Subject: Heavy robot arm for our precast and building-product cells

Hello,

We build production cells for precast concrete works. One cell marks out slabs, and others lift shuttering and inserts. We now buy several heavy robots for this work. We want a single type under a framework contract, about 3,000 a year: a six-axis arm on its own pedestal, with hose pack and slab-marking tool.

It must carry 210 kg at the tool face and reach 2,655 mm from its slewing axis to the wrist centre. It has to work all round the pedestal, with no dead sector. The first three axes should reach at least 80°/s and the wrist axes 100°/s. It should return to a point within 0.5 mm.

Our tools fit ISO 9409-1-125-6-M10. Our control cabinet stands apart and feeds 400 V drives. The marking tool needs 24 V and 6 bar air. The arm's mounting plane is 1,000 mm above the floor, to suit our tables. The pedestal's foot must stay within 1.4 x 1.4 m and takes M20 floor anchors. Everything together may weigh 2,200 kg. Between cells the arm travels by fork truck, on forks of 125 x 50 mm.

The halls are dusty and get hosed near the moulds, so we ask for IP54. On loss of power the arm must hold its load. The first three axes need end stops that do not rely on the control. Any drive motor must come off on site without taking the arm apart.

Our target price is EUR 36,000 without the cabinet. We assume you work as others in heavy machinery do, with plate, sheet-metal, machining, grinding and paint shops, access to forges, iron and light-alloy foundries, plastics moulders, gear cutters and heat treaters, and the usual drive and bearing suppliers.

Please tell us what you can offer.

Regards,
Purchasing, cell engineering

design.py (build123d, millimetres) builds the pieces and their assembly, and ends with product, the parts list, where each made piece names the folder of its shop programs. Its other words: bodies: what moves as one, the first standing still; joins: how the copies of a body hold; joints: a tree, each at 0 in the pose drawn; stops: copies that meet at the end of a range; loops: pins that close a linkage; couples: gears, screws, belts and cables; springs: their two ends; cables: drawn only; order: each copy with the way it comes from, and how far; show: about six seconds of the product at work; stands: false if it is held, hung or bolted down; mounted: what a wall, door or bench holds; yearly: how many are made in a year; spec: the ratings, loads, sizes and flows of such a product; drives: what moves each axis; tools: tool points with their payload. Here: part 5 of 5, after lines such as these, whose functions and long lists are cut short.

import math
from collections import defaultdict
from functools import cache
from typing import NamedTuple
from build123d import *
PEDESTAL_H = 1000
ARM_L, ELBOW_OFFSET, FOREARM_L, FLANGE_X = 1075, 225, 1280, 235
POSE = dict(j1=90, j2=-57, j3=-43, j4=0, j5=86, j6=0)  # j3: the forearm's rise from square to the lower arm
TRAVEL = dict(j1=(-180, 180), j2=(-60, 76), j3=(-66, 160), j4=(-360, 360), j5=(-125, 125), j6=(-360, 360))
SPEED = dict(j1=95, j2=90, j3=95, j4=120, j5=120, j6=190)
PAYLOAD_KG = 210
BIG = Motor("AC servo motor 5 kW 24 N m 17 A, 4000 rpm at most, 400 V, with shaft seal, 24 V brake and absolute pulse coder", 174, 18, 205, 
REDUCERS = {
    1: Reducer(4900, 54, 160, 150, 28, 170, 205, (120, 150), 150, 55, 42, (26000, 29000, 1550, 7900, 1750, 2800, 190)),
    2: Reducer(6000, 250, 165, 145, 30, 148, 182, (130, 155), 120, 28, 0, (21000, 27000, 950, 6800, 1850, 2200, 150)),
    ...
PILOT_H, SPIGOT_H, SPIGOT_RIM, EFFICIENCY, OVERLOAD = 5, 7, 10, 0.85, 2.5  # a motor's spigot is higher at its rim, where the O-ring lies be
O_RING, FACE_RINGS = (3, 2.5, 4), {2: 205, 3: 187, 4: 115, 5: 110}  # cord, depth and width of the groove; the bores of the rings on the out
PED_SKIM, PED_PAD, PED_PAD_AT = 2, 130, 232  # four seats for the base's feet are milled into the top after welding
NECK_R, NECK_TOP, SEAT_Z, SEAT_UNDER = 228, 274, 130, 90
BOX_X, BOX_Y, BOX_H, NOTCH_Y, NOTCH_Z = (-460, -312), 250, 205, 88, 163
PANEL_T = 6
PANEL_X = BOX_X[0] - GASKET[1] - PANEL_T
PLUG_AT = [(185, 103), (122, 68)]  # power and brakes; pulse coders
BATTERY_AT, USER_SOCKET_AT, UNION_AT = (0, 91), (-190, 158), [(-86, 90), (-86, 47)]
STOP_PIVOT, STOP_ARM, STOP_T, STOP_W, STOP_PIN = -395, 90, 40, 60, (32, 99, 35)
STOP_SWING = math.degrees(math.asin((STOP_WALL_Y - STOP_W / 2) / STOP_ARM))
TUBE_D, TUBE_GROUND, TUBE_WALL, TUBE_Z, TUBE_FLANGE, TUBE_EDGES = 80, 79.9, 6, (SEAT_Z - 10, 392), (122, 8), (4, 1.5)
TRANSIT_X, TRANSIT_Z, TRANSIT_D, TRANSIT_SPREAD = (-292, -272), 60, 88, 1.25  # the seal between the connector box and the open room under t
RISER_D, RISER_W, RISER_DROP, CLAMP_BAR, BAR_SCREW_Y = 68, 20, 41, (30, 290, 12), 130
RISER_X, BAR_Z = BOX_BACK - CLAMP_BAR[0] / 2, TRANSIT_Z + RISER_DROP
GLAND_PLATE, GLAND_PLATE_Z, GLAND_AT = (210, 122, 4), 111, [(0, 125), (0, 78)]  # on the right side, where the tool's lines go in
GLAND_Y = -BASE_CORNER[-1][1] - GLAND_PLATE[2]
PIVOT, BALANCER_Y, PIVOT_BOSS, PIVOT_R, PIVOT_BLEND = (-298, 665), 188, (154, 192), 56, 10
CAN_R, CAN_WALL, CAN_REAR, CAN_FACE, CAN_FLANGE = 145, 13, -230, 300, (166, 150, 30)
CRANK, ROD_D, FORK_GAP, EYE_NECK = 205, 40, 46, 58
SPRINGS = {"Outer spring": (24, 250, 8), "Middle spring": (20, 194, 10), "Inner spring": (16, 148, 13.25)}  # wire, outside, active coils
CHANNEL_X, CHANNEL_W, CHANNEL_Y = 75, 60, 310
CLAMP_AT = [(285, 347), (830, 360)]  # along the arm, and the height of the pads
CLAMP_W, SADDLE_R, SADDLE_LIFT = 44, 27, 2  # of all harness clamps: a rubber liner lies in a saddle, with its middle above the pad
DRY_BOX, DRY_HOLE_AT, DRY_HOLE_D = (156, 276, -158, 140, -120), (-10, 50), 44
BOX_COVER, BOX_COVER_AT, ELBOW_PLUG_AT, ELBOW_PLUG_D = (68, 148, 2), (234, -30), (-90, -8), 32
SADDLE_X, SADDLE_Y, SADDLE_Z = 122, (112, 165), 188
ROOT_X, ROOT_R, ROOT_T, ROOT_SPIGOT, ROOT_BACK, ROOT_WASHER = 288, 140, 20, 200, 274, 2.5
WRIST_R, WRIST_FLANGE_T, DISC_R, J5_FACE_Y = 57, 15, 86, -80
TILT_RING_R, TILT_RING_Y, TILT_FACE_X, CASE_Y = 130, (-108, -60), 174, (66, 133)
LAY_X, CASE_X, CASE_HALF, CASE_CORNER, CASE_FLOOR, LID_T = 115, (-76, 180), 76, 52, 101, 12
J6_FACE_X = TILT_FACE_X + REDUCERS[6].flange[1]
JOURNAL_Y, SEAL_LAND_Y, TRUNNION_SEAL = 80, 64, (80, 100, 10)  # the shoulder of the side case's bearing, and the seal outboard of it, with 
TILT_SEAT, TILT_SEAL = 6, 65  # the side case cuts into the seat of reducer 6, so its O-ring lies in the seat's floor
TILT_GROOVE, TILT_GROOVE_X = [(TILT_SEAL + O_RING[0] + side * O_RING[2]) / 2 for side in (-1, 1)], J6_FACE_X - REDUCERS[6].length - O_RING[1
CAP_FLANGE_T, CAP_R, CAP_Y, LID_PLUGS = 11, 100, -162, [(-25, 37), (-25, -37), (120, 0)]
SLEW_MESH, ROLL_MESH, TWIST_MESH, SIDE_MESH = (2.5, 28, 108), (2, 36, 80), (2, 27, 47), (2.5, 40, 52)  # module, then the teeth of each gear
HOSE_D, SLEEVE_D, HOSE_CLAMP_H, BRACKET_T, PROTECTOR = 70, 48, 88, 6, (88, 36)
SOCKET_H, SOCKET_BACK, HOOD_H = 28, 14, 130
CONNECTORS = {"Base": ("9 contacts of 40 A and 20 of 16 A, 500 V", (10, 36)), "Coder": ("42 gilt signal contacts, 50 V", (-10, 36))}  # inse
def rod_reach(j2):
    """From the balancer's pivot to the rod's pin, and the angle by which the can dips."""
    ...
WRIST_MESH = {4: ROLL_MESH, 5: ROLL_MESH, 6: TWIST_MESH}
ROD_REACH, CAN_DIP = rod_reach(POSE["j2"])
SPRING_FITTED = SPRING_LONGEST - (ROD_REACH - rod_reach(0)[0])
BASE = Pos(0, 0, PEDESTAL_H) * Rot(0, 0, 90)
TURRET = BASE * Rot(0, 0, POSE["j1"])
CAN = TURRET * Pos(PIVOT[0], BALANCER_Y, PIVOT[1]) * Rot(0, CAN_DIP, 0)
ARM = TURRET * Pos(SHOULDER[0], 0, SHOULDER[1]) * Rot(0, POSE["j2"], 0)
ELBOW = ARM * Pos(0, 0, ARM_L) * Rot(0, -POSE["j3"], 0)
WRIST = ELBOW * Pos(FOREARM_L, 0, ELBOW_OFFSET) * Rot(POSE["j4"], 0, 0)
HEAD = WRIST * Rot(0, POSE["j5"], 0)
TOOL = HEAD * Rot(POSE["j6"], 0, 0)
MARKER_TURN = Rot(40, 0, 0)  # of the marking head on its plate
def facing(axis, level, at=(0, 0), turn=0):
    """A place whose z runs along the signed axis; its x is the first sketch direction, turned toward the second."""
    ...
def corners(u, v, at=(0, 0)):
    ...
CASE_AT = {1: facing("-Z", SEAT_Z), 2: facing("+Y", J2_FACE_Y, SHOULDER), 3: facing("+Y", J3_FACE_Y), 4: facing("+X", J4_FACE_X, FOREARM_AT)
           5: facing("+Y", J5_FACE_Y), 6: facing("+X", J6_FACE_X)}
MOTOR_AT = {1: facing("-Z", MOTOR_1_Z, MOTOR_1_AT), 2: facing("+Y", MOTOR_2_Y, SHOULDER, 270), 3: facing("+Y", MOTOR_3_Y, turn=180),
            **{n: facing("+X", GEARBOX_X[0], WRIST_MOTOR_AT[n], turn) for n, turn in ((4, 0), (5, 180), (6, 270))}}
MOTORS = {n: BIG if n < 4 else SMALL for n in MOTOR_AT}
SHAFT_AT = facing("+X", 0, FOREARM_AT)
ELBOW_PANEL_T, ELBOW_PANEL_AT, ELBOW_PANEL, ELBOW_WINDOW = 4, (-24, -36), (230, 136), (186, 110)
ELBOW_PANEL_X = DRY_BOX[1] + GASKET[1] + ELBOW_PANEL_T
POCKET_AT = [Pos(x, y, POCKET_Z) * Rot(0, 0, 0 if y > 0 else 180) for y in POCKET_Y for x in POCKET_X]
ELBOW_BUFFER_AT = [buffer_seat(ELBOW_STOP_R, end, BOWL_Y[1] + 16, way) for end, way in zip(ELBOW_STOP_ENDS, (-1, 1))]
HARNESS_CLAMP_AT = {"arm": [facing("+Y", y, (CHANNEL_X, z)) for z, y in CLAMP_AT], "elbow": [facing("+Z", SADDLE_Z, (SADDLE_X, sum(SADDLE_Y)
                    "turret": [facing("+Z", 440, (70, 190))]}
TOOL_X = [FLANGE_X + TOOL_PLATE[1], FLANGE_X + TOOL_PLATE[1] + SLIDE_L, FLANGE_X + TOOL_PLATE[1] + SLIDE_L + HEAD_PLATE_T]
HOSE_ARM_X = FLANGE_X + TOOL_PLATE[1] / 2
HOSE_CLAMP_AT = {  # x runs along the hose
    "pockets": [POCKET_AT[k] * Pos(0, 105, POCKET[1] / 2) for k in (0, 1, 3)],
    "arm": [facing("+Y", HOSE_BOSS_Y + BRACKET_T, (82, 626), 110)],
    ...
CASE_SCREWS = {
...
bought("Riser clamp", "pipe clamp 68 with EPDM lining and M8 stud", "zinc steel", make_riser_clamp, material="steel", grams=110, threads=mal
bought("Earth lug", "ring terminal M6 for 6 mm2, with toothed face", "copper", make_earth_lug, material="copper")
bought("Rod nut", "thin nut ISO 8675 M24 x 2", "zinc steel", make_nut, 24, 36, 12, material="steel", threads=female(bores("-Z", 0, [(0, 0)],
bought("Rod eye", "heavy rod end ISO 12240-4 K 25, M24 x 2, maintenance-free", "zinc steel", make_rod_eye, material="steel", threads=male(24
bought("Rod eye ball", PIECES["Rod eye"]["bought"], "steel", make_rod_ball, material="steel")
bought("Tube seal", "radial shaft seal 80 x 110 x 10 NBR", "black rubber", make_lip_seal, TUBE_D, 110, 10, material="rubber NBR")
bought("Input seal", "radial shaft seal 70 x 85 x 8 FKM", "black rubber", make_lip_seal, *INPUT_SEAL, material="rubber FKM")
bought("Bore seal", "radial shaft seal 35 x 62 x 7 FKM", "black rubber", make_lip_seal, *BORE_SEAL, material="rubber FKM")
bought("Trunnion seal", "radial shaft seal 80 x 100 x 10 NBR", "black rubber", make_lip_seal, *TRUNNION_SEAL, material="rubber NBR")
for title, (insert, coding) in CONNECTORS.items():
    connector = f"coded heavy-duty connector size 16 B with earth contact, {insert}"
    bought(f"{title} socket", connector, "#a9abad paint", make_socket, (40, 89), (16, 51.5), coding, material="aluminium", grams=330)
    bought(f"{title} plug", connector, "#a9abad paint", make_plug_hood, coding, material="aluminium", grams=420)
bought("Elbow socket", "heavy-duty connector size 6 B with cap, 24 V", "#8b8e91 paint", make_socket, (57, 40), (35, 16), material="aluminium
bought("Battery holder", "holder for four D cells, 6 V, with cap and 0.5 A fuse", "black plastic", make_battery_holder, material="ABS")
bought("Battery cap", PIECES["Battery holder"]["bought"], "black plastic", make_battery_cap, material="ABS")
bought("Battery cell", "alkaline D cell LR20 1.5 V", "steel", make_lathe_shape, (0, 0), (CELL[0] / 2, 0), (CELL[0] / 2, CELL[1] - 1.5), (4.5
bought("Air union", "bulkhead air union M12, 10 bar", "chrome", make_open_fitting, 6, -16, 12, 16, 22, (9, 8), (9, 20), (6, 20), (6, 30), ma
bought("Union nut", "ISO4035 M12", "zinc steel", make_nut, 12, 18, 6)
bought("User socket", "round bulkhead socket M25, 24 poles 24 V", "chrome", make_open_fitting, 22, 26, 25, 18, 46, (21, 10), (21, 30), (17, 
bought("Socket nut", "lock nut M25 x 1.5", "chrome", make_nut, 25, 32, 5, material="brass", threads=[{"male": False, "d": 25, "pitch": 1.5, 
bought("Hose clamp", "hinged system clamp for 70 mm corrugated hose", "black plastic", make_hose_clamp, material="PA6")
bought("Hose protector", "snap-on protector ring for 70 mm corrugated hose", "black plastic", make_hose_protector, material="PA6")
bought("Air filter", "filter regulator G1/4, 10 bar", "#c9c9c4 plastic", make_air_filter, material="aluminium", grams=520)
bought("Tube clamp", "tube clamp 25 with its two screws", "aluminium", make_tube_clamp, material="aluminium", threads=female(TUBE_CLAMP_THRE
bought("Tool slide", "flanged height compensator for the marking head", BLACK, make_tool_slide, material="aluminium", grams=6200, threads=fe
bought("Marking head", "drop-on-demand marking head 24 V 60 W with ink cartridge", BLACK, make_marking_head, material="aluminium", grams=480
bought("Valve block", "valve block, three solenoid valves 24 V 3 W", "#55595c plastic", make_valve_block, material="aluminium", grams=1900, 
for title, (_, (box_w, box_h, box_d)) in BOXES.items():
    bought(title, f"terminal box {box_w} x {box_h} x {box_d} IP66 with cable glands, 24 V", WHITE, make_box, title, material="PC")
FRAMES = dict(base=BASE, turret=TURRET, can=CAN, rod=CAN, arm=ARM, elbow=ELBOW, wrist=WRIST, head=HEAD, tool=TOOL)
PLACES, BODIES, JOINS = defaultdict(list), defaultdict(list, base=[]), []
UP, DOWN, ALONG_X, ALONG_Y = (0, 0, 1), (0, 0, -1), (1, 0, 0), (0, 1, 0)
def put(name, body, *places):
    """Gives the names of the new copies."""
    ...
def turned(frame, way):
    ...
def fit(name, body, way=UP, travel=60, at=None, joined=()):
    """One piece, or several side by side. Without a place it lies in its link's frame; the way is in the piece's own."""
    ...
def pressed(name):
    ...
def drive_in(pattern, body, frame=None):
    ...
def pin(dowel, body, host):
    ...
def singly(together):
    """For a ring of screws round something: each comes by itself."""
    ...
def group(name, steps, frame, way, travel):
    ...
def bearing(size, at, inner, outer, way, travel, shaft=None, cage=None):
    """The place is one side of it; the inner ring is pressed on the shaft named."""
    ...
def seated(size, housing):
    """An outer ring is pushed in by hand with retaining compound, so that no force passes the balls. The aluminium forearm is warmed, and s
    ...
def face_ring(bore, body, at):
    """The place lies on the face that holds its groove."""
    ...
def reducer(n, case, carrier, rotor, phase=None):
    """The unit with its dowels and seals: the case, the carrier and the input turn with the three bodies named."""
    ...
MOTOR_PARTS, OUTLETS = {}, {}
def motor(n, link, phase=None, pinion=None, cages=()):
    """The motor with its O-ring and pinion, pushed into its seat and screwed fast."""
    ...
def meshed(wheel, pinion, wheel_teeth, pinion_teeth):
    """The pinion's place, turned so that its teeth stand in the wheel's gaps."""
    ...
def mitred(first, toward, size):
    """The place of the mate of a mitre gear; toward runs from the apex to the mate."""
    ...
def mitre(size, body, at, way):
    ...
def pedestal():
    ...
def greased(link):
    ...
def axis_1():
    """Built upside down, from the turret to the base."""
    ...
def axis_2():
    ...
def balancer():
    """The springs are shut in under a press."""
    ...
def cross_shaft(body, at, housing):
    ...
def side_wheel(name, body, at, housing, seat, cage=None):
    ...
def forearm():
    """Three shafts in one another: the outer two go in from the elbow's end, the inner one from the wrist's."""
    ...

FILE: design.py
def wrist():
    driver, left = WRIST * facing("-X", 0), turned(WRIST, (0, 1, 0))
    tilt, cross = mitred(driver, -left, "large"), mitred(driver, left, "small")
    lay = meshed(cross, HEAD * facing("+Y", 0, (LAY_X, 0)), *SIDE_MESH[:0:-1])
    twist = mitred(lay, turned(HEAD, (1, 0, 0)), "small")
    body = [{"put": put("Wrist body", "wrist", WRIST)}, *group("cross shaft", cross_shaft("cross shaft", cross, "wrist"), cross, DOWN, 210)]
    seated("6006", "Wrist body-1")
    steps = group("wrist body", body, WRIST, (1, 0, 0), 260) + singly(drive_in(CARRIER_SCREWS[4], "wrist"))
    head = [{"put": put("Tilt housing", "head", HEAD)}, *group("lay shaft", cross_shaft("lay shaft", lay, "head"), lay, UP, 60)]
    seated("6006", "Tilt housing-1")
    head.append(face_ring(TILT_SEAL, "head", HEAD * facing("+X", TILT_GROOVE_X + O_RING[1])))
    drive = reducer(6, "head", "tool", "input 6", twist * Pos(0, 0, J6_FACE_X - LAY_X))
    gear, grub = mitre("small", "input 6", twist, DOWN)
    hub = [{"put": gear["put"]}, bearing("6006", twist * Pos(0, 0, 41), "input 6", "head", UP, 20, "Small mitre gear")]
    seated("6006", "Tilt housing-1")
    head += group("axis 6 reducer", drive + group("twist mitre", hub, twist, DOWN, 40) + [grub], twist, UP, 60) + [drive_in(CASE_SCREWS[6], "head")]
    steps += [{"group": "tilt housing", "steps": head}, {"put": ["@tilt housing"], "path": [xyz(left * -21), xyz(turned(HEAD, (260, 0, 0)))]}]
    hub = [{"put": put("Large mitre gear", "input 5", tilt)}, bearing("6210", tilt * Pos(0, 0, 54), "input 5", "wrist", UP, 40, "Large mitre gear")]
    seated("6210", "Wrist body-1")
    steps += group("tilt mitre", hub, tilt, UP, 100) + [fit("Mitre shim", "wrist", UP, 70, tilt * Pos(0, 0, 74))]
    steps += group("axis 5 reducer", reducer(5, "head", "wrist", "input 5", tilt * Pos(0, 0, -J5_FACE_Y) * Rot(180, 0, 0)), tilt, UP, 70)
    steps += [drive_in(CARRIER_SCREWS[5], "wrist"), drive_in(CASE_SCREWS[5], "head"), fit("Wrist cap", "head", (0, -1, 0)), drive_in(CAP_SCREWS, "head"),
              fit("Grease plug", "head", at=HEAD * facing("-Y", CAP_BOSS_Y + 1)),
              fit("Locating sleeve", "head", UP, 80, HEAD * facing("+Y", 0, (LAY_X, 0))), pin(SIDE_DOWEL, "head", "Tilt housing-1")]
    case = [{"put": put("Side case", "head", HEAD)}, fit("Trunnion seal", "head", UP, 30, HEAD * facing("-Y", CASE_Y[0] + TRUNNION_SEAL[2]), pressed("Side case"))]
    steps += group("side case", case, HEAD, ALONG_Y, 80)  # the bearing goes in before the screws are tightened
    steps += [bearing("6815", WRIST * facing("+Y", JOURNAL_Y), "wrist", "head", UP, 70, "Wrist body"), drive_in(SIDE_CASE_SCREWS, "head")]
    seated("6815", "Side case-1")
    steps += side_wheel("Cross gear", "cross shaft", cross, "wrist", "Wrist body-1", "cross shaft cage") + side_wheel("Lay gear", "lay shaft", lay, "head", "Side case-1")
    return steps + [fit("Side lid", "head", (0, 1, 0)), drive_in(LID_SCREWS, "head"), fit("Grease plug", "head", at=[HEAD * facing("+Y", LID_Y - 1, at) for at in LID_PLUGS]),
                    fit("Tool flange", "tool", at=TOOL * FLANGE_AXIS), drive_in(CARRIER_SCREWS[6], "tool")]

def upper_arm():
    """Built on a bench, then lifted onto the lower arm."""
    steps = [{"put": put("Elbow housing", "elbow", ELBOW)}, *[pin(dowel, "elbow", "Elbow housing-1") for dowel in (ROOT_DOWEL, *ELBOW_STOP_DOWELS)]]
    steps += group("forearm", forearm(), ELBOW, (1, 0, 0), 130) + singly(fit("Root washer", "elbow", UP, 20, [ELBOW * at * Pos(0, 0, -ROOT_WASHER) for at in ROOT_SCREWS.places]))
    steps += singly(drive_in(ROOT_SCREWS, "elbow"))
    for n, pinion, cages in ((4, "Roll pinion", []), (5, "Tilt pinion", ["rotor 5 cage"]), (6, "Twist pinion", ["rotor 6 cage", "rotor 6 ring"])):
        steps += motor(n, "elbow", meshed(ELBOW * SHAFT_AT, ELBOW * MOTOR_AT[n], *WRIST_MESH[n][:0:-1]), pinion, cages)
    steps += group("axis 3 reducer", reducer(3, "elbow", "arm", "rotor 3", ROTOR_AT[3]), ELBOW, (0, 1, 0), 180) + [drive_in(CASE_SCREWS[3], "elbow")]
    stop = [{"put": put("Elbow stop", "elbow", ELBOW)}, *[fit("Small buffer", "elbow", UP, 20, ELBOW * at) for at in ELBOW_BUFFER_AT]]
    steps += group("elbow stop", stop, ELBOW, ALONG_Y, 70) + [drive_in(ELBOW_STOP_SCREWS, "elbow"), fit("Box cover", "elbow", ALONG_Y, 20), drive_in(BOX_COVER_SCREWS, "elbow")]
    steps += [*greased("elbow"), fit("Elbow grommet", "elbow", UP, 20, ELBOW * facing("-X", DRY_BOX[0], DRY_HOLE_AT), pressed("Elbow housing"))]
    return group("upper arm", steps, ELBOW, (0, -1, 0), 90) + [drive_in(CARRIER_SCREWS[3], "arm"), *motor(3, "elbow")]


def bulkheads(body, axis, level, thickness, spots, name="Air union", nut="Union nut"):
    places = [FRAMES[body] * facing(axis, level, at) for at in spots]
    return [fit(name, body, at=places), fit(nut, body, UP, 20, [at * Pos(0, 0, -thickness) * Rot(180, 0, 0) for at in places])]


def wiring():
    """The harness is drawn in, clamped and covered."""
    level = PANEL_X
    battery, sockets = BASE * facing("-X", level, BATTERY_AT), [BASE * facing("-X", level, at) for at in PLUG_AT]
    plate = [{"put": put("Connector plate", "base", BASE)}, *[fit(f"{name} socket", "base", at=at) for name, at in zip(CONNECTORS, sockets)], drive_in(PLUG_SCREWS, "base")]
    plate += bulkheads("base", "-X", level, PANEL_T, UNION_AT) + bulkheads("base", "-X", level, PANEL_T, [USER_SOCKET_AT], "User socket", "Socket nut")
    steps = [fit("Earth lug", "base", UP, 150, BASE * EARTH_AT), drive_in(EARTH_SCREW, "base"), fit("Cable transit", "base", UP, 200, BASE * facing("-X", TRANSIT_X[0], (0, TRANSIT_Z)), pressed("Base")),
             fit("Box gasket", "base", (-1, 0, 0), 20, joined=[("Base-1", "glue")]), fit("Elbow gasket", "elbow", ALONG_X, 20, joined=[("Elbow housing-1", "glue")])]
    clamp = [{"put": put("Clamp bar", "base", BASE)}, fit("Riser clamp", "base", UP, 20, BASE * facing("-Z", BAR_Z, (RISER_X, 0)))]
    steps += group("riser clamp", clamp, BASE, (-1, 0, 0), 160) + [drive_in(BAR_SCREWS, "base")]
    steps += group("connector plate", plate, BASE, (-1, 0, 0), 60) + [drive_in(PANEL_SCREWS, "base"), fit("Battery holder", "base", at=battery), drive_in(HOLDER_SCREWS, "base")]
    steps += [fit("Battery cell", "base", at=[battery * Pos(*p, -41) for p in corners(18, 18)]), fit("Battery cap", "base", at=battery), drive_in(BATTERY_SCREWS, "base")]
    steps += [fit(f"{name} plug", "base", at=at) for name, at in zip(CONNECTORS, sockets)]
    plate = [{"put": put("Gland plate", "base", BASE)}, *bulkheads("base", "-Y", GLAND_Y, GLAND_PLATE[2], GLAND_AT, "Cable gland", "Gland nut")]
    steps += group("gland plate", plate, BASE, (0, -1, 0), 20) + [drive_in(GLAND_SCREWS, "base"), fit("Harness shield", "turret", ALONG_Y), drive_in(SHIELD_SCREWS, "turret"), drive_in(TIE_SCREWS, "arm")]
    for link, places in HARNESS_CLAMP_AT.items():
        for at in places:
            steps += [fit("Clamp liner", link, UP, 40, FRAMES[link] * at * Pos(0, 0, SADDLE_LIFT)), fit("Harness clamp", link, UP, 40, FRAMES[link] * at)]
        steps.append(drive_in(HARNESS_SCREWS[link], link))
    level = ELBOW_PANEL_X
    plate = [{"put": put("Elbow plate", "elbow", ELBOW)}, fit("Elbow socket", "elbow", at=[ELBOW * facing("+X", level, at) for at in ELBOW_SOCKET_AT]), drive_in(ELBOW_SOCKET_SCREWS, "elbow"),
             fit("Blank plug", "elbow", UP, 20, ELBOW * facing("+X", level, ELBOW_PLUG_AT), pressed("Elbow plate"))]
    steps += group("elbow plate", plate + bulkheads("elbow", "+X", level, ELBOW_PANEL_T, ELBOW_UNION_AT), ELBOW, (1, 0, 0), 30) + [drive_in(ELBOW_PANEL_SCREWS, "elbow")]
    return steps + [fit("Cable cover", "arm", (0, 1, 0)), drive_in(COVER_SCREWS, "arm"), fit("Motor hood", "elbow", UP, 350), drive_in(HOOD_TOP_SCREWS, "elbow"), drive_in(HOOD_SIDE_SCREWS, "elbow")]


def tool():
    axis, marker = TOOL * FLANGE_AXIS, TOOL * MARKER_TURN
    plate = [{"put": put("Tool plate", "tool", axis)}, fit("Dowel 10", "tool", DOWN, 20, axis * Pos(*TOOL_DOWEL_AT, FLANGE_X - 8), pressed("Tool plate")),
             fit("Hose arm", "tool", UP, 40, TOOL * Pos(HOSE_ARM_X, 0, 0), pressed("Tool plate"))]
    head = [{"put": put("Head plate", "tool", marker)}, fit("Marking head", "tool", ALONG_X, at=marker), drive_in(MARKER_SCREWS, "tool", marker),
            fit("Valve block", "tool", DOWN, 130, marker), drive_in(VALVE_SCREWS, "tool", marker)]
    steps = group("tool plate", plate, axis, UP, 30) + [drive_in(TOOL_SCREWS, "tool"), fit("Tool slide", "tool", ALONG_X, at=marker), drive_in(SLIDE_SCREWS, "tool", marker)]
    steps += group("marking head", head, axis, UP, 30) + [drive_in(HEAD_PLATE_SCREWS, "tool", marker), fit("Tool guard", "tool", ALONG_Y, at=marker), drive_in(GUARD_SCREWS, "tool", marker)]
    return steps + [fit("Tube clamp", "tool", UP, 80, joined=[("Hose arm-1", "clamp")])]


def hose_pack():
    steps = []
    for at, pattern in zip(POCKET_AT, POCKET_SCREWS):
        steps += [fit("Fork pocket", "turret", (0, 1, 0), 40, TURRET * at), drive_in(pattern, "turret")]
    steps += [fit("Hose strap", "arm", (0, 1, 0)), drive_in(STRAP_SCREWS, "arm"), fit("Hose outrigger", "elbow", (0, 1, 0), 20), drive_in(OUTRIGGER_SCREWS, "elbow"),
              fit("Hose carrier", "elbow", (0, -1, 0), 200), drive_in(CARRIER_PLATE_SCREWS, "elbow")]
    for where, link in HOSE_LINKS.items():
        steps += [fit("Hose clamp", link, UP, 15, [FRAMES[link] * at for at in HOSE_CLAMP_AT[where]]), *singly(drive_in(HOSE_SCREWS[where], link))]
    steps += [fit("Hose protector", link, UP, 50, FRAMES[link] * Plane(row[:3], z_dir=row[3:]).location) for link, row in HOSE_BOW.items()]
    steps += [fit(name, "base", at=BASE * facing("-Y", BOX_Y_FACE, at)) for name, (at, _) in BOXES.items()]
    return steps + [drive_in(BOX_SCREWS, "base"), fit("Air filter", "base", at=BASE * facing("-Y", BOX_Y_FACE, FILTER_AT)), drive_in(FILTER_SCREWS, "base")]


HOSE_LINKS = dict(pockets="turret", arm="arm", outrigger="elbow", carrier="elbow", tool="tool")
HOSE_BOW = dict(elbow=(1010, -230, 385, 1, 0, 0), wrist=(100, -225, 20, 0.75, 0.1, -0.65))  # place and way of the hose beside the wrist, where it has its protectors
ROTOR_AT = {n: FRAMES[link] * MOTOR_AT[n] * Pos(0, 0, (MOTOR_AT[n].inverse() * CASE_AT[n]).position.Z) for n, link in ((2, "turret"), (3, "elbow"))}
ORDER = pedestal() + axis_1() + axis_2() + balancer() + upper_arm() + wrist() + wiring() + tool() + hose_pack()


# ================================================================ how it moves
def hinge(name, on, frame, at=(0, 0, 0), axis=UP, moves=None, **more):
    return {"name": name, "type": "hinge", "on": on, "moves": moves or name, "at": xyz((frame * Pos(at)).position), "axis": xyz(turned(frame, axis)), **more}


def robot_axis(name, on, moves, axis):
    return hinge(name, on, FRAMES[moves], (0, 0, 0), axis, moves, range=[end - POSE[name] for end in TRAVEL[name]])


def couple(follows, drive, ratio, first, second, **more):
    return {"follows": follows, "drive": drive, "ratio": ratio, "between": [first, second], **more}


def through_reducer(n, follows, ratio, member):
    return couple(follows, f"j{n}", ratio, f"Axis {n} reducer input-1", f"Axis {n} reducer {member}-1", unit=True)


# The ranges are the bare arm's. With this tool and its hose, the controller keeps axis 5 above -100 degrees, and axes 4 and 6 within a quarter turn
JOINTS = [
    robot_axis("j1", "base", "turret", UP), robot_axis("j2", "turret", "arm", ALONG_Y), robot_axis("j3", "arm", "elbow", (0, -1, 0)),
    robot_axis("j4", "elbow", "wrist", ALONG_X), robot_axis("j5", "wrist", "head", ALONG_Y), robot_axis("j6", "head", "tool", ALONG_X),
    hinge("stop lever", "base", BASE, (STOP_PIVOT, 0, NOTCH_Z + 20), range=[-STOP_SWING, STOP_SWING], holds_by="load"),
    hinge("can", "turret", CAN, axis=ALONG_Y), hinge("rod", "can", CAN, (CAN_FACE, 0, 0), ALONG_X) | {"type": "slide", "range": [rod_reach(j2)[0] - ROD_REACH for j2 in (0, TRAVEL["j2"][1])]},
    hinge("centre gear", "turret", TURRET, (0, 0, 320)), hinge("rotor 1", "turret", TURRET * MOTOR_AT[1], axis=DOWN),
    hinge("rotor 2", "turret", TURRET * MOTOR_AT[2]), hinge("rotor 3", "elbow", ELBOW * MOTOR_AT[3]),
    hinge("shaft 4", "elbow", ELBOW * SHAFT_AT, (0, 0, 284)), hinge("rotor 4", "elbow", ELBOW * MOTOR_AT[4]),
    hinge("input 5", "wrist", WRIST, (0, -64, 0), ALONG_Y), hinge("shaft 5", "wrist", WRIST, (-64, 0, 0), ALONG_X),
    hinge("input 6", "head", HEAD, (162, 0, 0), ALONG_X), hinge("lay shaft", "head", HEAD, (LAY_X, 48, 0), ALONG_Y),
    hinge("cross shaft cage", "wrist", WRIST, (0, 95, 0), ALONG_Y), hinge("cross shaft", "cross shaft cage", WRIST, (0, 95, 0), ALONG_Y),
    hinge("shaft 6 cage", "shaft 5", WRIST, (-45, 0, 0), ALONG_X), hinge("shaft 6", "shaft 6 cage", WRIST, (-45, 0, 0), ALONG_X),
    hinge("rotor 5 cage", "elbow", ELBOW * MOTOR_AT[5]), hinge("rotor 5", "rotor 5 cage", ELBOW * MOTOR_AT[5]),
    hinge("rotor 6 cage", "elbow", ELBOW * MOTOR_AT[6]), hinge("rotor 6 ring", "rotor 6 cage", ELBOW * MOTOR_AT[6]), hinge("rotor 6", "rotor 6 ring", ELBOW * MOTOR_AT[6]),
]
STAGE = {name: mesh[2] / mesh[1] for name, mesh in dict(slew=SLEW_MESH, roll=ROLL_MESH, twist=TWIST_MESH, side=SIDE_MESH).items()}
TILT_RATIO = REDUCERS[5].ratio - 1  # its case turns, not its carrier
COUPLES = [
    through_reducer(1, "centre gear", -REDUCERS[1].ratio, "carrier"), couple("rotor 1", "centre gear", -STAGE["slew"], "Slew pinion-1", "Centre gear-1"),
    through_reducer(2, "rotor 2", REDUCERS[2].ratio, "carrier"), through_reducer(3, "rotor 3", REDUCERS[3].ratio, "case"),
    through_reducer(4, "shaft 4", REDUCERS[4].ratio, "carrier"), couple("rotor 4", "shaft 4", -STAGE["roll"], "Roll pinion-1", "Roll wheel-1"),
    through_reducer(5, "input 5", -TILT_RATIO, "case"), couple("shaft 5", "input 5", -1, "Large mitre gear-1", "Large mitre gear-2"),
    couple("rotor 5 cage", "j4", -STAGE["roll"], "Tilt pinion-1", "Tilt wheel-1"), couple("rotor 5", "shaft 5", -STAGE["roll"], "Tilt pinion-1", "Tilt wheel-1"),
    through_reducer(6, "input 6", REDUCERS[6].ratio, "carrier"), couple("lay shaft", "input 6", -1, "Small mitre gear-3", "Small mitre gear-4"),
    couple("cross shaft cage", "j5", 1, "Cross gear-1", "Lay gear-1"), couple("cross shaft", "lay shaft", -1 / STAGE["side"], "Cross gear-1", "Lay gear-1"),
    couple("shaft 6 cage", "cross shaft cage", 1 - TILT_RATIO, "Small mitre gear-1", "Small mitre gear-2"), couple("shaft 6", "cross shaft", 1, "Small mitre gear-1", "Small mitre gear-2"),
    couple("rotor 6 cage", "j4", -STAGE["twist"], "Twist pinion-1", "Twist wheel-1"), couple("rotor 6 ring", "shaft 5", -STAGE["twist"] / TILT_RATIO, "Twist pinion-1", "Twist wheel-1"),
    couple("rotor 6", "shaft 6", -STAGE["twist"], "Twist pinion-1", "Twist wheel-1"),
]
RATIO = {1: REDUCERS[1].ratio * STAGE["slew"], 2: REDUCERS[2].ratio, 3: REDUCERS[3].ratio, 4: REDUCERS[4].ratio * STAGE["roll"], 5: TILT_RATIO * STAGE["roll"],
         6: REDUCERS[6].ratio * STAGE["twist"] / STAGE["side"]}
# With 210 kg and the forearm level, the weights ask 4.7 kN m of axis 2 upright, 7.9 at 30 degrees and 10.9 at full reach. The balancer gives 0, 2.8 and 6.7 of it,
# and leaves the drive 5.1 kN m at most. Motor 6 turns with axis 4 as well as with axis 5
DRIVES = [{"joint": f"j{n}", "by": MOTOR_PARTS[n], "speed": SPEED[f"j{n}"], "brake": True, **({"with": f"j{n - 1}"} if n > 4 else {}),
           "rated": round(min(m.rated * RATIO[n] * EFFICIENCY, REDUCERS[n].torque)), "peak": round(min(m.peak * RATIO[n] * EFFICIENCY, OVERLOAD * REDUCERS[n].torque))} for n, m in MOTORS.items()]


# ================================================================ cables
# The controller, with its six-axis amplifier and its stop circuit, is a cabinet of its own and is left out.
# Rails, all from the controller:
#   400 V three-phase from the amplifier: 17 A rated and 54 A peak for each of motors 1 to 3, 7 A and 21 A for each of motors 4 to 6; left base plug
#   All motors give 1.4 N m for an ampere, and so make 335 V against it at the highest speed asked, the 3960 rpm of motor 3
#   24 V, 6 A for the brakes, which hold without current; two cores in each power cable. The stop buttons open both rails on two channels
#   5 V, 1.8 A for the pulse coders; right base plug. The four D cells give 6 V on the same cables and keep the counts when all is off
#   24 V, 3 A for the user's sockets on the elbow, from the round socket; 24 V, 3 A for the marking head and its valves, from the junction box through the hose
#   Each rail has its fuse in the controller, and the cells one in their holder. Earth comes by the left plug to the lug in the base, and by a core of its cable to each motor
# Air, 6 bar: from the floor by the filter, up through axis 1 and along the hose to the tool's valves. The two unions on the base lead to those on the elbow
# Motor n and its brake: amplifier channel n, by power cable n (4 x 2.5 or 4 x 1.5, and 2 x 0.75 mm2). Pulse coder n: serial input n, by coder cable n.
def station(body, at, way, frame=None):
    frame = frame or FRAMES[body]
    return body, (frame * Pos(at)).position, turned(frame, way).normalized()


def run(body, *rows):
    return [station(body, row[:3], row[3:]) for row in rows]


def beside(line, u, v):
    """A strand that keeps its place in the bundle all along the line."""
    across, way, strand = turned(BASE, ALONG_Y), line[0][2], []
    for body, at, onward in line:
        across -= (way + onward) * (across.dot(onward) / (1 + way.dot(onward)))
        way = onward
        strand.append((body, at + across * u + way.cross(across) * v, way))
    return strand


def cable(d, finish, stations):
    return {"d": d, "finish": finish, "through": [[body, xyz(at), xyz(way)] for body, at, way in stations]}


def in_clamp(where, k=0, along=0, way=1):
    return station(HOSE_LINKS[where], (along, 0, HOSE_CLAMP_H), (way, 0, 0), FRAMES[HOSE_LINKS[where]] * HOSE_CLAMP_AT[where][k])


def into_plug(n, k):
    at, outward = OUTLETS[n][k]
    return [station("turret" if n < 3 else "elbow", at, -outward)]


def from_panel(y, z, back):
    return run("base", (PANEL_X + back, y, z, 1, 0, 0))


def s_bend(start, end):
    """Between two stations that point the same way: two even arcs, with a straight run across if they lie far apart."""
    (body, a, way), b = start, end[1]
    ahead, chord = (b - a).dot(way), (b - a).normalized()
    aside = b - a - way * ahead
    if aside.length < 1.2 * ahead:
        return [(body, (a + b) / 2, chord * 2 * chord.dot(way) - way)]
    turn = (way + aside.normalized()) * (ahead / 2)
    return [(body, at, aside.normalized()) for at in (a + turn, b - turn)]


def through_transit(start, place, size):
    """From the connector plate through the riser clamp to the transit, where the cables stand further apart, each in a hole of its own."""
    y, z = (TRANSIT_SPREAD * c for c in place)
    TRANSIT_HOLES.append((y, -z, size))
    clamped = run("base", *[(RISER_X + way * RISER_W / 2, place[0], TRANSIT_Z + place[1], 1, 0, 0) for way in (-1, 1)])
    sealed = run("base", *[(x, y, TRANSIT_Z + z, 1, 0, 0) for x in (TRANSIT_X[0] - 3, TRANSIT_X[1])])
    return start + s_bend(start[0], clamped[0]) + clamped + s_bend(clamped[1], sealed[0]) + sealed


TRANSIT_HOLES, GROMMET_HOLES = [], []
RISER = run("base", (-186, 0, 47, 1, 0, 0), (-82, 0, 42, 1, 0, 0), (0, 0, 124, 0, 0, 1), (0, 0, 200, 0, 0, 1)) + run("turret", (0, 0, TUBE_Z[1], 0, 0, 1))
TO_SADDLE = run("turret", (48, 50, 460, 0.55, 0.83, 0))
LOW_CLAMP, HIGH_CLAMP = [[(CHANNEL_X, y + SADDLE_LIFT, z + way * CLAMP_W / 2, 0, 0, 1) for way in (-1, 1)] for z, y in CLAMP_AT]
SLEEVED = (run("turret", (70, 165, 442, 0, 1, 0), (70, 215, 442, 0, 1, 0), (165, 332, 450, 1, 0.25, 0.2), (322, 345, 600, 0.2, 0, 1))
           + run("arm", (60, 338, 70, 0.25, 0, 1), *LOW_CLAMP, (CHANNEL_X, 339, 400, 0, 0, 1), (CHANNEL_X, 338, 600, 0, 0, 1), *HIGH_CLAMP, (73, 458, 1044, 0.46, 0.27, 0.85))
           + run("elbow", (73, 442, 138, 0.2, -0.53, 0.82), (SADDLE_X, 215, SADDLE_Z + 4, 0, -1, -0.03), *[(SADDLE_X, y, SADDLE_Z + SADDLE_LIFT, 0, -1, 0) for y in SADDLE_Y[::-1]]))
TRUNK = RISER + TO_SADDLE + SLEEVED
POWER_WAYS = {  # place in the bundle, and the way from the bundle to the plug
    1: ((-7, -26.5), run("turret", (125, -125, 570, 0.1, -0.2, 1))),
    2: ((-26, 7), run("turret", (40, -80, 455, 0.65, -0.75, 0), (200, -200, 425, 0.9, -0.35, 0))),
    3: ((-6, -6), run("elbow", (70, 25, 135, -0.85, -0.4, -0.3), (-130, -70, 112, -0.85, -0.45, -0.2), (-200, -120, 58, -0.1, -0.4, -1))),
    4: ((6, -5.5), run("elbow", (122, 48, 182, 0, -1, 0), (62, -12.5, 179.5, -1, 0, 0))),
    5: ((5.5, 5.5), run("elbow", (60, 30, 160, -1, -0.2, 0), (-25, 22, 165, -1, -0.1, 0.1), (-76, -40, 200, 0, -1, 0.4), (-64, -128, 220, 0.25, -1, 0))),
    6: ((-5.5, 6), run("elbow", (55, 56, 206.5, -1, 0, 0))),
}
CODER_WAYS = {
    1: ((-26, -6), run("turret", (105, -100, 560, 0.3, -0.3, 1), (110, -130, 640, 0, -0.2, 1))),
    2: ((-20, 21), run("turret", (25, -85, 440, 0.6, -0.8, 0), (200, -240, 425, 0.9, -0.4, 0))),
    3: ((0, -16.5), run("elbow", (70, 10, 122, -0.85, -0.4, -0.3), (-130, -110, 100, -0.7, -0.6, -0.25), (-190, -175, 50, 0, -0.4, -1))),
    4: ((16, 0), run("elbow", (118, 42, 160, 0, -1, -0.3), (58, -12.5, 139.5, -1, 0, 0))),
    5: ((0, 16), run("elbow", (60, 45, 172, -1, -0.2, 0), (-30, 35, 175, -1, -0.1, 0.1), (-82, -30, 215, 0, -1, 0.4), (-78, -128, 235, 0.1, -1, 0.1))),
    6: ((-16.5, 0), run("elbow", (106, 62, 204, -0.2, -1, 0), (55, 16, 206.5, -1, 0, 0))),
}
CABLES = []
for kind, (ways, socket) in enumerate(zip((POWER_WAYS, CODER_WAYS), PLUG_AT)):
    for number, (place, tail) in ways.items():
        contact = from_panel(socket[0] + 14 * (number % 2) - 7, socket[1] + 24 * ((number - 1) // 2 - 1), SOCKET_BACK)
        size = 7 if kind else 12 if MOTORS[number] is BIG else 10
        CABLES.append(cable(size, "black rubber", through_transit(contact, place, size) + beside(RISER if number < 3 else TRUNK, *place) + tail + into_plug(number, kind)))
for place, start, end, finish, (hole_y, hole_z) in (
        ((13.5, 13.5), from_panel(USER_SOCKET_AT[0] - 5, USER_SOCKET_AT[1], 18), (ELBOW_PANEL_X - SOCKET_BACK, *ELBOW_SOCKET_AT[0]), "grey rubber", (-2, 58)),
        ((13.5, -13.5), from_panel(USER_SOCKET_AT[0] + 5, USER_SOCKET_AT[1], 18), (ELBOW_PANEL_X - SOCKET_BACK, *ELBOW_SOCKET_AT[1]), "grey rubber", (-2, 44)),
        ((-13.5, 13.5), from_panel(*UNION_AT[0], 16), (ELBOW_PANEL_X - 16, *ELBOW_UNION_AT[0]), "#2f6fb5 plastic", (-18, 58)),
        ((-13.5, -13.5), from_panel(*UNION_AT[1], 16), (ELBOW_PANEL_X - 16, *ELBOW_UNION_AT[1]), "#2f6fb5 plastic", (-18, 44))):
    tail = run("elbow", (hole_z + 56, hole_y + 20, 110, 0, -0.45, -1), (DRY_BOX[0] - 1.5, hole_y, hole_z, 1, 0, 0), (*end, 1, 0, 0))
    GROMMET_HOLES.append((hole_y - DRY_HOLE_AT[0], DRY_HOLE_AT[1] - hole_z, 8))
    CABLES.append(cable(8, finish, through_transit(start, place, 8) + beside(TRUNK, *place) + tail))
CABLES.append(cable(4, "red plastic", from_panel(*BATTERY_AT, 44) + run("base", (-385, 55, 100, 0, 1, 0), (PANEL_X + SOCKET_BACK, PLUG_AT[1][0], PLUG_AT[1][1] + 36, -1, 0, 0))))
CABLES.append(cable(5, "#7fb52a plastic", from_panel(PLUG_AT[0][0], PLUG_AT[0][1] - 38, SOCKET_BACK) + [station("base", (22, 0, 3.5), (-1, 0, 0), BASE * EARTH_AT)]))
CABLES.append(cable(SLEEVE_D, "#8d8f94 rubber", SLEEVED))
for (plug_y, plug_z), size, lane in zip(PLUG_AT, (24, 16), (316, 339)):  # to the controller
    CABLES.append(cable(size, "#3a3a3c rubber", run(
        "base", (PANEL_X - HOOD_H, plug_y, plug_z, -1, 0, 0), (-700, plug_y + 85, plug_z - 75, 0, 0.8, -0.6), (-590, lane + 40, -12, 1, 0.15, 0.25), (-440, lane, size / 2 + 6, 1, 0, 0),
        (330, lane, size / 2 + 1 + PED_SKIM, 1, 0, 0), (480, lane + 20, -140, 0.15, 0, -1), (600, lane + 20, -860, 0.15, 0, -1), (760, lane + 20, size / 2 - PEDESTAL_H, 1, 0, 0))))
HOSE = ([in_clamp("pockets", 2, -30), in_clamp("pockets", 2, 15)] + run("turret", (-410, -135, 445, -0.04, 1, -0.12), (-422, 235, 430, 0, 1, 0.12)) + [in_clamp("pockets", 1), in_clamp("pockets", 0)]
        + run("turret", (322, 474, 705, 0, 0, 1)) + run("arm", (166, 468, 280, 0, 0, 1)) + [in_clamp("arm")] + run("arm", (-25, 514, 913, 0.13, 0.2, 1))
        + run("elbow", (119, 541, 182, 0.67, -0.12, 0.73)) + [in_clamp("outrigger", way=-1)] + run("elbow", (346, -18, 381, -0.05, -1, 0)) + [in_clamp("carrier")]
        + run("elbow", HOSE_BOW["elbow"]) + run("wrist", HOSE_BOW["wrist"]) + [in_clamp("tool"), in_clamp("tool", along=30)])
CABLES.append(cable(HOSE_D, "#4a4378 plastic", HOSE))


def on_tool(*rows):
    return [station("tool", row[:3], row[3:], TOOL * MARKER_TURN) for row in rows]


def at_gland(box, k, way=1):
    return [station("base", (0, 0, GLAND_H), (0, 0, way), BASE * facing("-Y", BOX_Y_FACE, BOXES[box][0]) * gland_places(box)[k])]


def at_filter(side):
    return [station("base", (side * FILTER_PORT[0], *FILTER_PORT[1:]), (side, 0, 0), BASE * facing("-Y", BOX_Y_FACE, FILTER_AT))]


def to_floor(x, d):
    return run("base", (x, -520, -420, 0, -0.15, -1), (x, -600, -880, 0, -0.15, -1), (x, -740, d / 2 - PEDESTAL_H, 0, -1, 0))


AIR, HEAD_FACE = "#2f6fb5 plastic", TOOL_X[2]

for size, finish, side, place, (gland_x, gland_z), start, end in (  # the tool's cable and its air
        (9, "grey rubber", 1, (8, -27.5), GLAND_AT[0], at_gland("Junction box", 3) + run("base", (-80, -410, -125, 1, 0, 0), (0, -405, 20, 0, 0, 1)),
         on_tool((370, 60, 285, 1, -0.2, -0.4), (HEAD_FACE + 40, 30, 212, 0, 0, -1))),
        (8, AIR, -1, (20, -20), GLAND_AT[1], at_filter(1) + run("base", (-80, -416, -196, 1, 0, 0), (25, -385, -20, 0, 0, 1)),
         on_tool((370, 105, 270, 1, 0.2, -0.6), (HEAD_FACE + 13, 135, 0, 0, 0, -1), (HEAD_FACE + 13, 84, -64, 0, -1, 0)))):
    dive = [(gland_x - 14, -248, 88, -0.2, 0.1, -1)] * (gland_z > SEAT_UNDER)
    entry = run("base", *[(gland_x, GLAND_Y + y, gland_z, 0, 1, 0) for y in (-28, 12)], *dive, (-20 * side, -190, 40, 0, 1, 0), (-place[1] + 12, place[0] - 50, 25, 0, 1, 0))
    deck = run("turret", (45 - 8 * side, -95, 505, 0.3, -1, 0.1), (20 - 8 * side, -300, 495, -0.5, -1, -0.1))
    CABLES.append(cable(size, finish, start + entry + beside(RISER, *place)[2:] + deck + beside(HOSE, 0, 12 * side) + end))
CABLES.append(cable(5, "grey rubber", on_tool((HEAD_FACE + 14, 60, 20, 0, 0, -1), (HEAD_FACE + 14, 60, -46, 0, 0, -1))))  # from the head to the valves
for shift in (-10, 10):  # from the valves to the slide
    CABLES.append(cable(6, AIR, on_tool((305 + shift, 39, -67.5, 0, 0.5, -0.87), (400, 112, -112 + 2 * shift, 1, 0.25, 0), (HEAD_FACE + 13, 84, -121 + 1.9 * shift, 0, -1, 0))))
CABLES += [cable(9, "#d8d8d4 plastic", at_gland("Junction box", 0) + to_floor(-160, 9)), cable(9, "grey rubber", at_gland("Junction box", 1) + to_floor(-340, 9)),  # from the cell's controller
           cable(9, "#d8d8d4 plastic", at_gland("Switch box", 0) + run("base", (-140, -410, -80, -1, 0, 0)) + at_gland("Junction box", 2, -1)),
           cable(8, AIR, at_filter(-1) + run("base", (-390, -430, -245, 0, -0.3, -1)) + to_floor(-385, 8))]


def copies(name):
    maker, sizes = SHAPES[name]
    shape = maker(*sizes)
    return [place * shape for place in PLACES[name]]


if __name__ == "__main__":
    assembly = Compound(children=[
        *copies("Pedestal foot"),  # Pedestal foot
        *copies("Long wall"),  # Long wall
        *copies("Gusset"),  # Gusset
        *copies("Short wall"),  # Short wall
        *copies("Pedestal top"),  # Pedestal top
        *copies("Box plate"),  # Box plate
        *copies("Dowel 12"),  # Dowel 12
        *copies("Push dowel 12"),  # Push dowel 12
        *copies("Axis 1 reducer case"),  # Axis 1 reducer case
        *copies("Axis 1 reducer carrier"),  # Axis 1 reducer carrier
        *copies("Axis 1 reducer input"),  # Axis 1 reducer input
        *copies("Axis 1 reducer disc"),  # Axis 1 reducer disc
        *copies("Axis 1 reducer crank"),  # Axis 1 reducer crank
        *copies("Axis 1 reducer main bearing"),  # Axis 1 reducer main bearing
        *copies("Axis 1 reducer seal"),  # Axis 1 reducer seal
        *copies("O-ring 330x3"),  # O-ring 330x3
        *copies("Centre gear"),  # Centre gear
        *copies("Screw M8x20"),  # Screw M8x20
        *copies("Bearing 6820 inner ring"),  # Bearing 6820 inner ring
        *copies("Bearing 6820 outer ring"),  # Bearing 6820 outer ring
        *copies("Bearing 6820 cage"),  # Bearing 6820 cage
        *copies("Turret"),  # Turret
        *copies("Tube seal"),  # Tube seal
        *copies("Screw M12x50"),  # Screw M12x50
        *copies("Cable tube"),  # Cable tube
        *copies("Tube flange"),  # Tube flange
        *copies("Screw M6x20"),  # Screw M6x20
        *copies("Base"),  # Base
        *copies("Screw M16x60"),  # Screw M16x60
        *copies("O-ring 16x3"),  # O-ring 16x3
        *copies("Drain plug"),  # Drain plug
        *copies("Grease nipple"),  # Grease nipple
        *copies("Grease plug"),  # Grease plug
        *copies("Foot washer"),  # Foot washer
        *copies("Screw M20x70"),  # Screw M20x70
        *copies("Stop lever"),  # Stop lever
        *copies("Stop bush"),  # Stop bush
        *copies("Stop pin"),  # Stop pin
        *copies("Stop pivot"),  # Stop pivot
        *copies("Stop dog"),  # Stop dog
        *copies("Screw M16x70"),  # Screw M16x70
        *copies("Main motor housing"),  # Main motor housing
        *copies("Main motor stator"),  # Main motor stator
        *copies("Main motor rotor"),  # Main motor rotor
        *copies("Main motor brake"),  # Main motor brake
        *copies("Main motor bearing"),  # Main motor bearing
        *copies("Main motor preload ring"),  # Main motor preload ring
        *copies("Main motor coder board"),  # Main motor coder board
        *copies("Main motor coder cap"),  # Main motor coder cap
        *copies("Main motor power plug"),  # Main motor power plug
        *copies("Main motor coder plug"),  # Main motor coder plug
        *copies("O-ring 107x3"),  # O-ring 107x3
        *copies("Slew pinion"),  # Slew pinion
        *copies("Bearing 6011 inner ring"),  # Bearing 6011 inner ring
        *copies("Bearing 6011 outer ring"),  # Bearing 6011 outer ring
        *copies("Bearing 6011 cage"),  # Bearing 6011 cage
        *copies("Set screw M8x10"),  # Set screw M8x10
        *copies("Pinion washer"),  # Pinion washer
        *copies("Screw M12x25"),  # Screw M12x25
        *copies("Screw M12x35"),  # Screw M12x35
        *copies("Buffer"),  # Buffer
        *copies("Small buffer"),  # Small buffer
        *copies("Axis 2 reducer case"),  # Axis 2 reducer case
        *copies("Axis 2 reducer carrier"),  # Axis 2 reducer carrier
        *copies("Axis 2 reducer input"),  # Axis 2 reducer input
        *copies("Axis 2 reducer disc"),  # Axis 2 reducer disc
        *copies("Axis 2 reducer crank"),  # Axis 2 reducer crank
        *copies("Axis 2 reducer main bearing"),  # Axis 2 reducer main bearing
        *copies("Axis 2 reducer seal"),  # Axis 2 reducer seal
        *copies("O-ring 285x3"),  # O-ring 285x3
        *copies("O-ring 205x3"),  # O-ring 205x3
        *copies("Screw M12x45"),  # Screw M12x45
        *copies("Lower arm"),  # Lower arm
        *copies("Painted screw M16x70"),  # Painted screw M16x70
        *copies("Balancer rod"),  # Balancer rod
        *copies("Spring disc"),  # Spring disc
        *copies("Screw M20x55"),  # Screw M20x55
        *copies("Rod eye"),  # Rod eye
        *copies("Rod eye ball"),  # Rod eye ball
        *copies("Rod nut"),  # Rod nut
        *copies("Balancer can"),  # Balancer can
        *copies("Trunnion bush"),  # Trunnion bush
        *copies("Outer spring"),  # Outer spring
        *copies("Middle spring"),  # Middle spring
        *copies("Inner spring"),  # Inner spring
        *copies("Can plate"),  # Can plate
        *copies("Painted screw M12x55"),  # Painted screw M12x55
        *copies("Guide bush"),  # Guide bush
        *copies("Screw M6x16"),  # Screw M6x16
        *copies("Rod wiper"),  # Rod wiper
        *copies("Guide nipple"),  # Guide nipple
        *copies("Can cover"),  # Can cover
        *copies("Painted screw M8x16"),  # Painted screw M8x16
        *copies("Trunnion pin"),  # Trunnion pin
        *copies("Pin nipple"),  # Pin nipple
        *copies("Rod pin"),  # Rod pin
        *copies("Elbow housing"),  # Elbow housing
        *copies("Dowel 10"),  # Dowel 10
        *copies("Push dowel 10"),  # Push dowel 10
        *copies("Forearm"),  # Forearm
        *copies("Roll wheel"),  # Roll wheel
        *copies("Bearing 6014 inner ring"),  # Bearing 6014 inner ring
        *copies("Bearing 6014 outer ring"),  # Bearing 6014 outer ring
        *copies("Bearing 6014 cage"),  # Bearing 6014 cage
        *copies("Roll tube"),  # Roll tube
        *copies("Tube key"),  # Tube key
        *copies("Set screw M6x8"),  # Set screw M6x8
        *copies("Tilt wheel"),  # Tilt wheel
        *copies("Bearing 6010 inner ring"),  # Bearing 6010 inner ring
        *copies("Bearing 6010 outer ring"),  # Bearing 6010 outer ring
        *copies("Bearing 6010 cage"),  # Bearing 6010 cage
        *copies("Tilt tube"),  # Tilt tube
        *copies("Steady bush"),  # Steady bush
        *copies("Peg screw"),  # Peg screw
        *copies("Axis 4 reducer case"),  # Axis 4 reducer case
        *copies("Axis 4 reducer carrier"),  # Axis 4 reducer carrier
        *copies("Axis 4 reducer input"),  # Axis 4 reducer input
        *copies("Axis 4 reducer disc"),  # Axis 4 reducer disc
        *copies("Axis 4 reducer crank"),  # Axis 4 reducer crank
        *copies("Axis 4 reducer main bearing"),  # Axis 4 reducer main bearing
        *copies("Axis 4 reducer seal"),  # Axis 4 reducer seal
        *copies("Reducer plug"),  # Reducer plug
        *copies("Input seal"),  # Input seal
        *copies("Bore seal"),  # Bore seal
        *copies("O-ring 190x3"),  # O-ring 190x3
        *copies("O-ring 115x3"),  # O-ring 115x3
        *copies("Screw M10x70"),  # Screw M10x70
        *copies("Thrust sleeve"),  # Thrust sleeve
        *copies("Driver shim"),  # Driver shim
        *copies("Large mitre gear"),  # Large mitre gear
        *copies("Bearing 6210 inner ring"),  # Bearing 6210 inner ring
        *copies("Bearing 6210 outer ring"),  # Bearing 6210 outer ring
        *copies("Bearing 6210 cage"),  # Bearing 6210 cage
        *copies("Small mitre gear"),  # Small mitre gear
        *copies("Set screw M5x8"),  # Set screw M5x8
        *copies("Bearing 6906 inner ring"),  # Bearing 6906 inner ring
        *copies("Bearing 6906 outer ring"),  # Bearing 6906 outer ring
        *copies("Bearing 6906 cage"),  # Bearing 6906 cage
        *copies("Twist rod"),  # Twist rod
        *copies("Key"),  # Key
        *copies("Twist wheel"),  # Twist wheel
        *copies("Bearing 6006 2RS inner ring"),  # Bearing 6006 2RS inner ring
        *copies("Bearing 6006 2RS outer ring"),  # Bearing 6006 2RS outer ring
        *copies("Bearing 6006 2RS cage"),  # Bearing 6006 2RS cage
        *copies("Root washer"),  # Root washer
        *copies("Wrist motor housing"),  # Wrist motor housing
        *copies("Wrist motor stator"),  # Wrist motor stator
        *copies("Wrist motor rotor"),  # Wrist motor rotor
        *copies("Wrist motor brake"),  # Wrist motor brake
        *copies("Wrist motor bearing"),  # Wrist motor bearing
        *copies("Wrist motor preload ring"),  # Wrist motor preload ring
        *copies("Wrist motor coder board"),  # Wrist motor coder board
        *copies("Wrist motor coder cap"),  # Wrist motor coder cap
        *copies("Wrist motor power plug"),  # Wrist motor power plug
        *copies("Wrist motor coder plug"),  # Wrist motor coder plug
        *copies("O-ring 103x3"),  # O-ring 103x3
        *copies("Roll pinion"),  # Roll pinion
        *copies("Screw M8x25"),  # Screw M8x25
        *copies("Tilt pinion"),  # Tilt pinion
        *copies("Twist pinion"),  # Twist pinion
        *copies("Axis 3 reducer case"),  # Axis 3 reducer case
        *copies("Axis 3 reducer carrier"),  # Axis 3 reducer carrier
        *copies("Axis 3 reducer input"),  # Axis 3 reducer input
        *copies("Axis 3 reducer disc"),  # Axis 3 reducer disc
        *copies("Axis 3 reducer crank"),  # Axis 3 reducer crank
        *copies("Axis 3 reducer main bearing"),  # Axis 3 reducer main bearing
        *copies("Axis 3 reducer seal"),  # Axis 3 reducer seal
        *copies("O-ring 260x3"),  # O-ring 260x3
        *copies("O-ring 187x3"),  # O-ring 187x3
        *copies("Elbow stop"),  # Elbow stop
        *copies("Painted screw M12x40"),  # Painted screw M12x40
        *copies("Box cover"),  # Box cover
        *copies("Screw M6x10"),  # Screw M6x10
        *copies("Elbow grommet"),  # Elbow grommet
        *copies("Painted screw M12x50"),  # Painted screw M12x50
        *copies("Wrist body"),  # Wrist body
        *copies("Cross shaft"),  # Cross shaft
        *copies("Bearing 6006 inner ring"),  # Bearing 6006 inner ring
        *copies("Bearing 6006 outer ring"),  # Bearing 6006 outer ring
        *copies("Bearing 6006 cage"),  # Bearing 6006 cage
        *copies("Screw M10x30"),  # Screw M10x30
        *copies("Tilt housing"),  # Tilt housing
        *copies("O-ring 65x3"),  # O-ring 65x3
        *copies("Axis 6 reducer case"),  # Axis 6 reducer case
        *copies("Axis 6 reducer carrier"),  # Axis 6 reducer carrier
        *copies("Axis 6 reducer input"),  # Axis 6 reducer input
        *copies("Axis 6 reducer disc"),  # Axis 6 reducer disc
        *copies("Axis 6 reducer crank"),  # Axis 6 reducer crank
        *copies("Axis 6 reducer main bearing"),  # Axis 6 reducer main bearing
        *copies("Axis 6 reducer seal"),  # Axis 6 reducer seal
        *copies("Dowel 6"),  # Dowel 6
        *copies("Push dowel 6"),  # Push dowel 6
        *copies("Screw M8x30"),  # Screw M8x30
        *copies("Mitre shim"),  # Mitre shim
        *copies("Axis 5 reducer case"),  # Axis 5 reducer case
        *copies("Axis 5 reducer carrier"),  # Axis 5 reducer carrier
        *copies("Axis 5 reducer input"),  # Axis 5 reducer input
        *copies("Axis 5 reducer disc"),  # Axis 5 reducer disc
        *copies("Axis 5 reducer crank"),  # Axis 5 reducer crank
        *copies("Axis 5 reducer main bearing"),  # Axis 5 reducer main bearing
        *copies("Axis 5 reducer seal"),  # Axis 5 reducer seal
        *copies("O-ring 175x3"),  # O-ring 175x3
        *copies("O-ring 110x3"),  # O-ring 110x3
        *copies("Screw M10x35"),  # Screw M10x35
        *copies("Wrist cap"),  # Wrist cap
        *copies("Locating sleeve"),  # Locating sleeve
        *copies("Side case"),  # Side case
        *copies("Screw M8x35"),  # Screw M8x35
        *copies("Bearing 6815 inner ring"),  # Bearing 6815 inner ring
        *copies("Bearing 6815 outer ring"),  # Bearing 6815 outer ring
        *copies("Bearing 6815 cage"),  # Bearing 6815 cage
        *copies("Trunnion seal"),  # Trunnion seal
        *copies("Cross gear"),  # Cross gear
        *copies("End washer"),  # End washer
        *copies("Screw M6x12"),  # Screw M6x12
        *copies("Lay gear"),  # Lay gear
        *copies("Side lid"),  # Side lid
        *copies("Painted screw M6x16"),  # Painted screw M6x16
        *copies("Tool flange"),  # Tool flange
        *copies("Screw M8x16"),  # Screw M8x16
        *copies("Connector plate"),  # Connector plate
        *copies("Base socket"),  # Base socket
        *copies("Coder socket"),  # Coder socket
        *copies("Screw M4x10"),  # Screw M4x10
        *copies("Air union"),  # Air union
        *copies("Union nut"),  # Union nut
        *copies("User socket"),  # User socket
        *copies("Socket nut"),  # Socket nut
        *copies("Earth lug"),  # Earth lug
        *copies("Cable transit"),  # Cable transit
        *copies("Box gasket"),  # Box gasket
        *copies("Elbow gasket"),  # Elbow gasket
        *copies("Clamp bar"),  # Clamp bar
        *copies("Riser clamp"),  # Riser clamp
        *copies("Screw M6x40"),  # Screw M6x40
        *copies("Battery holder"),  # Battery holder
        *copies("Battery cell"),  # Battery cell
        *copies("Battery cap"),  # Battery cap
        *copies("Screw M4x35"),  # Screw M4x35
        *copies("Base plug"),  # Base plug
        *copies("Coder plug"),  # Coder plug
        *copies("Gland plate"),  # Gland plate
        *copies("Cable gland"),  # Cable gland
        *copies("Gland nut"),  # Gland nut
        *copies("Harness shield"),  # Harness shield
        *copies("Clamp liner"),  # Clamp liner
        *copies("Harness clamp"),  # Harness clamp
        *copies("Elbow plate"),  # Elbow plate
        *copies("Elbow socket"),  # Elbow socket
        *copies("Screw M4x8"),  # Screw M4x8
        *copies("Blank plug"),  # Blank plug
        *copies("Cable cover"),  # Cable cover
        *copies("Motor hood"),  # Motor hood
        *copies("Screw M6x8"),  # Screw M6x8
        *copies("Tool plate"),  # Tool plate
        *copies("Hose arm"),  # Hose arm
        *copies("Head plate"),  # Head plate
        *copies("Marking head"),  # Marking head
        *copies("Valve block"),  # Valve block
        *copies("Tool slide"),  # Tool slide
        *copies("Tool guard"),  # Tool guard
        *copies("Tube clamp"),  # Tube clamp
        *copies("Fork pocket"),  # Fork pocket
        *copies("Screw M12x30"),  # Screw M12x30
        *copies("Hose strap"),  # Hose strap
        *copies("Screw M10x20"),  # Screw M10x20
        *copies("Hose outrigger"),  # Hose outrigger
        *copies("Hose carrier"),  # Hose carrier
        *copies("Hose clamp"),  # Hose clamp
        *copies("Hose protector"),  # Hose protector
        *copies("Junction box"),  # Junction box
        *copies("Switch box"),  # Switch box
        *copies("Air filter"),  # Air filter
    ])

product = {
    "name": "Six-axis heavy robot arm, 210 kg",
    "yearly": 3000,
    "pieces": PIECES,
    "bodies": dict(BODIES),
    "joins": JOINS,
    "joints": JOINTS,
    "couples": COUPLES,
    "loops": [{"between": ["rod", "arm"], "at": xyz((ARM * Pos(-CRANK, BALANCER_Y, 0)).position), "axis": xyz(turned(ARM, ALONG_Y))}],
    "stops": [{"joint": "stop lever", "at": end, "between": ["Stop lever-1", "Base-1"]} for end in (-STOP_SWING, STOP_SWING)],
    "springs": [{"copy": name + "-1", "from": ["rod", xyz(PLACES[name][0].position)], "to": ["can", xyz((PLACES[name][0] * Pos(0, 0, SPRING_FITTED)).position)]} for name in SPRINGS],
    "drives": DRIVES,
    "tools": [{"on": "Tool flange-1", "at": xyz((TOOL * Pos(FLANGE_X, 0, 0)).position), "payload_kg": PAYLOAD_KG}],
    "cables": CABLES,
    "order": ORDER,
    "show": [
        {"move": {"j1": -80, "j2": 62, "j3": 44, "j5": 0}, "seconds": 1.6},
        {"move": {"j2": 97, "j3": 40, "j5": -39}, "seconds": 1},
        {"move": {"j1": -115, "j6": 35}, "seconds": 1.2, "steady": True},
        {"move": {"j2": 70, "j3": 70, "j4": 60, "j5": -40, "j6": -60}, "seconds": 1.1},
        {"move": {name: 0 for name in POSE}, "seconds": 1.6},
    ],
    "stands": False,
    "mounted": ["Pedestal foot-1"],  # by eight floor anchors; it works inside a fence
    "spec": {"grams": 1000 * (1240 + 605 + 45),
             "volts": 400, "ip": 54, "mates": [["Tool flange-1", "PCD 125"]]},
}
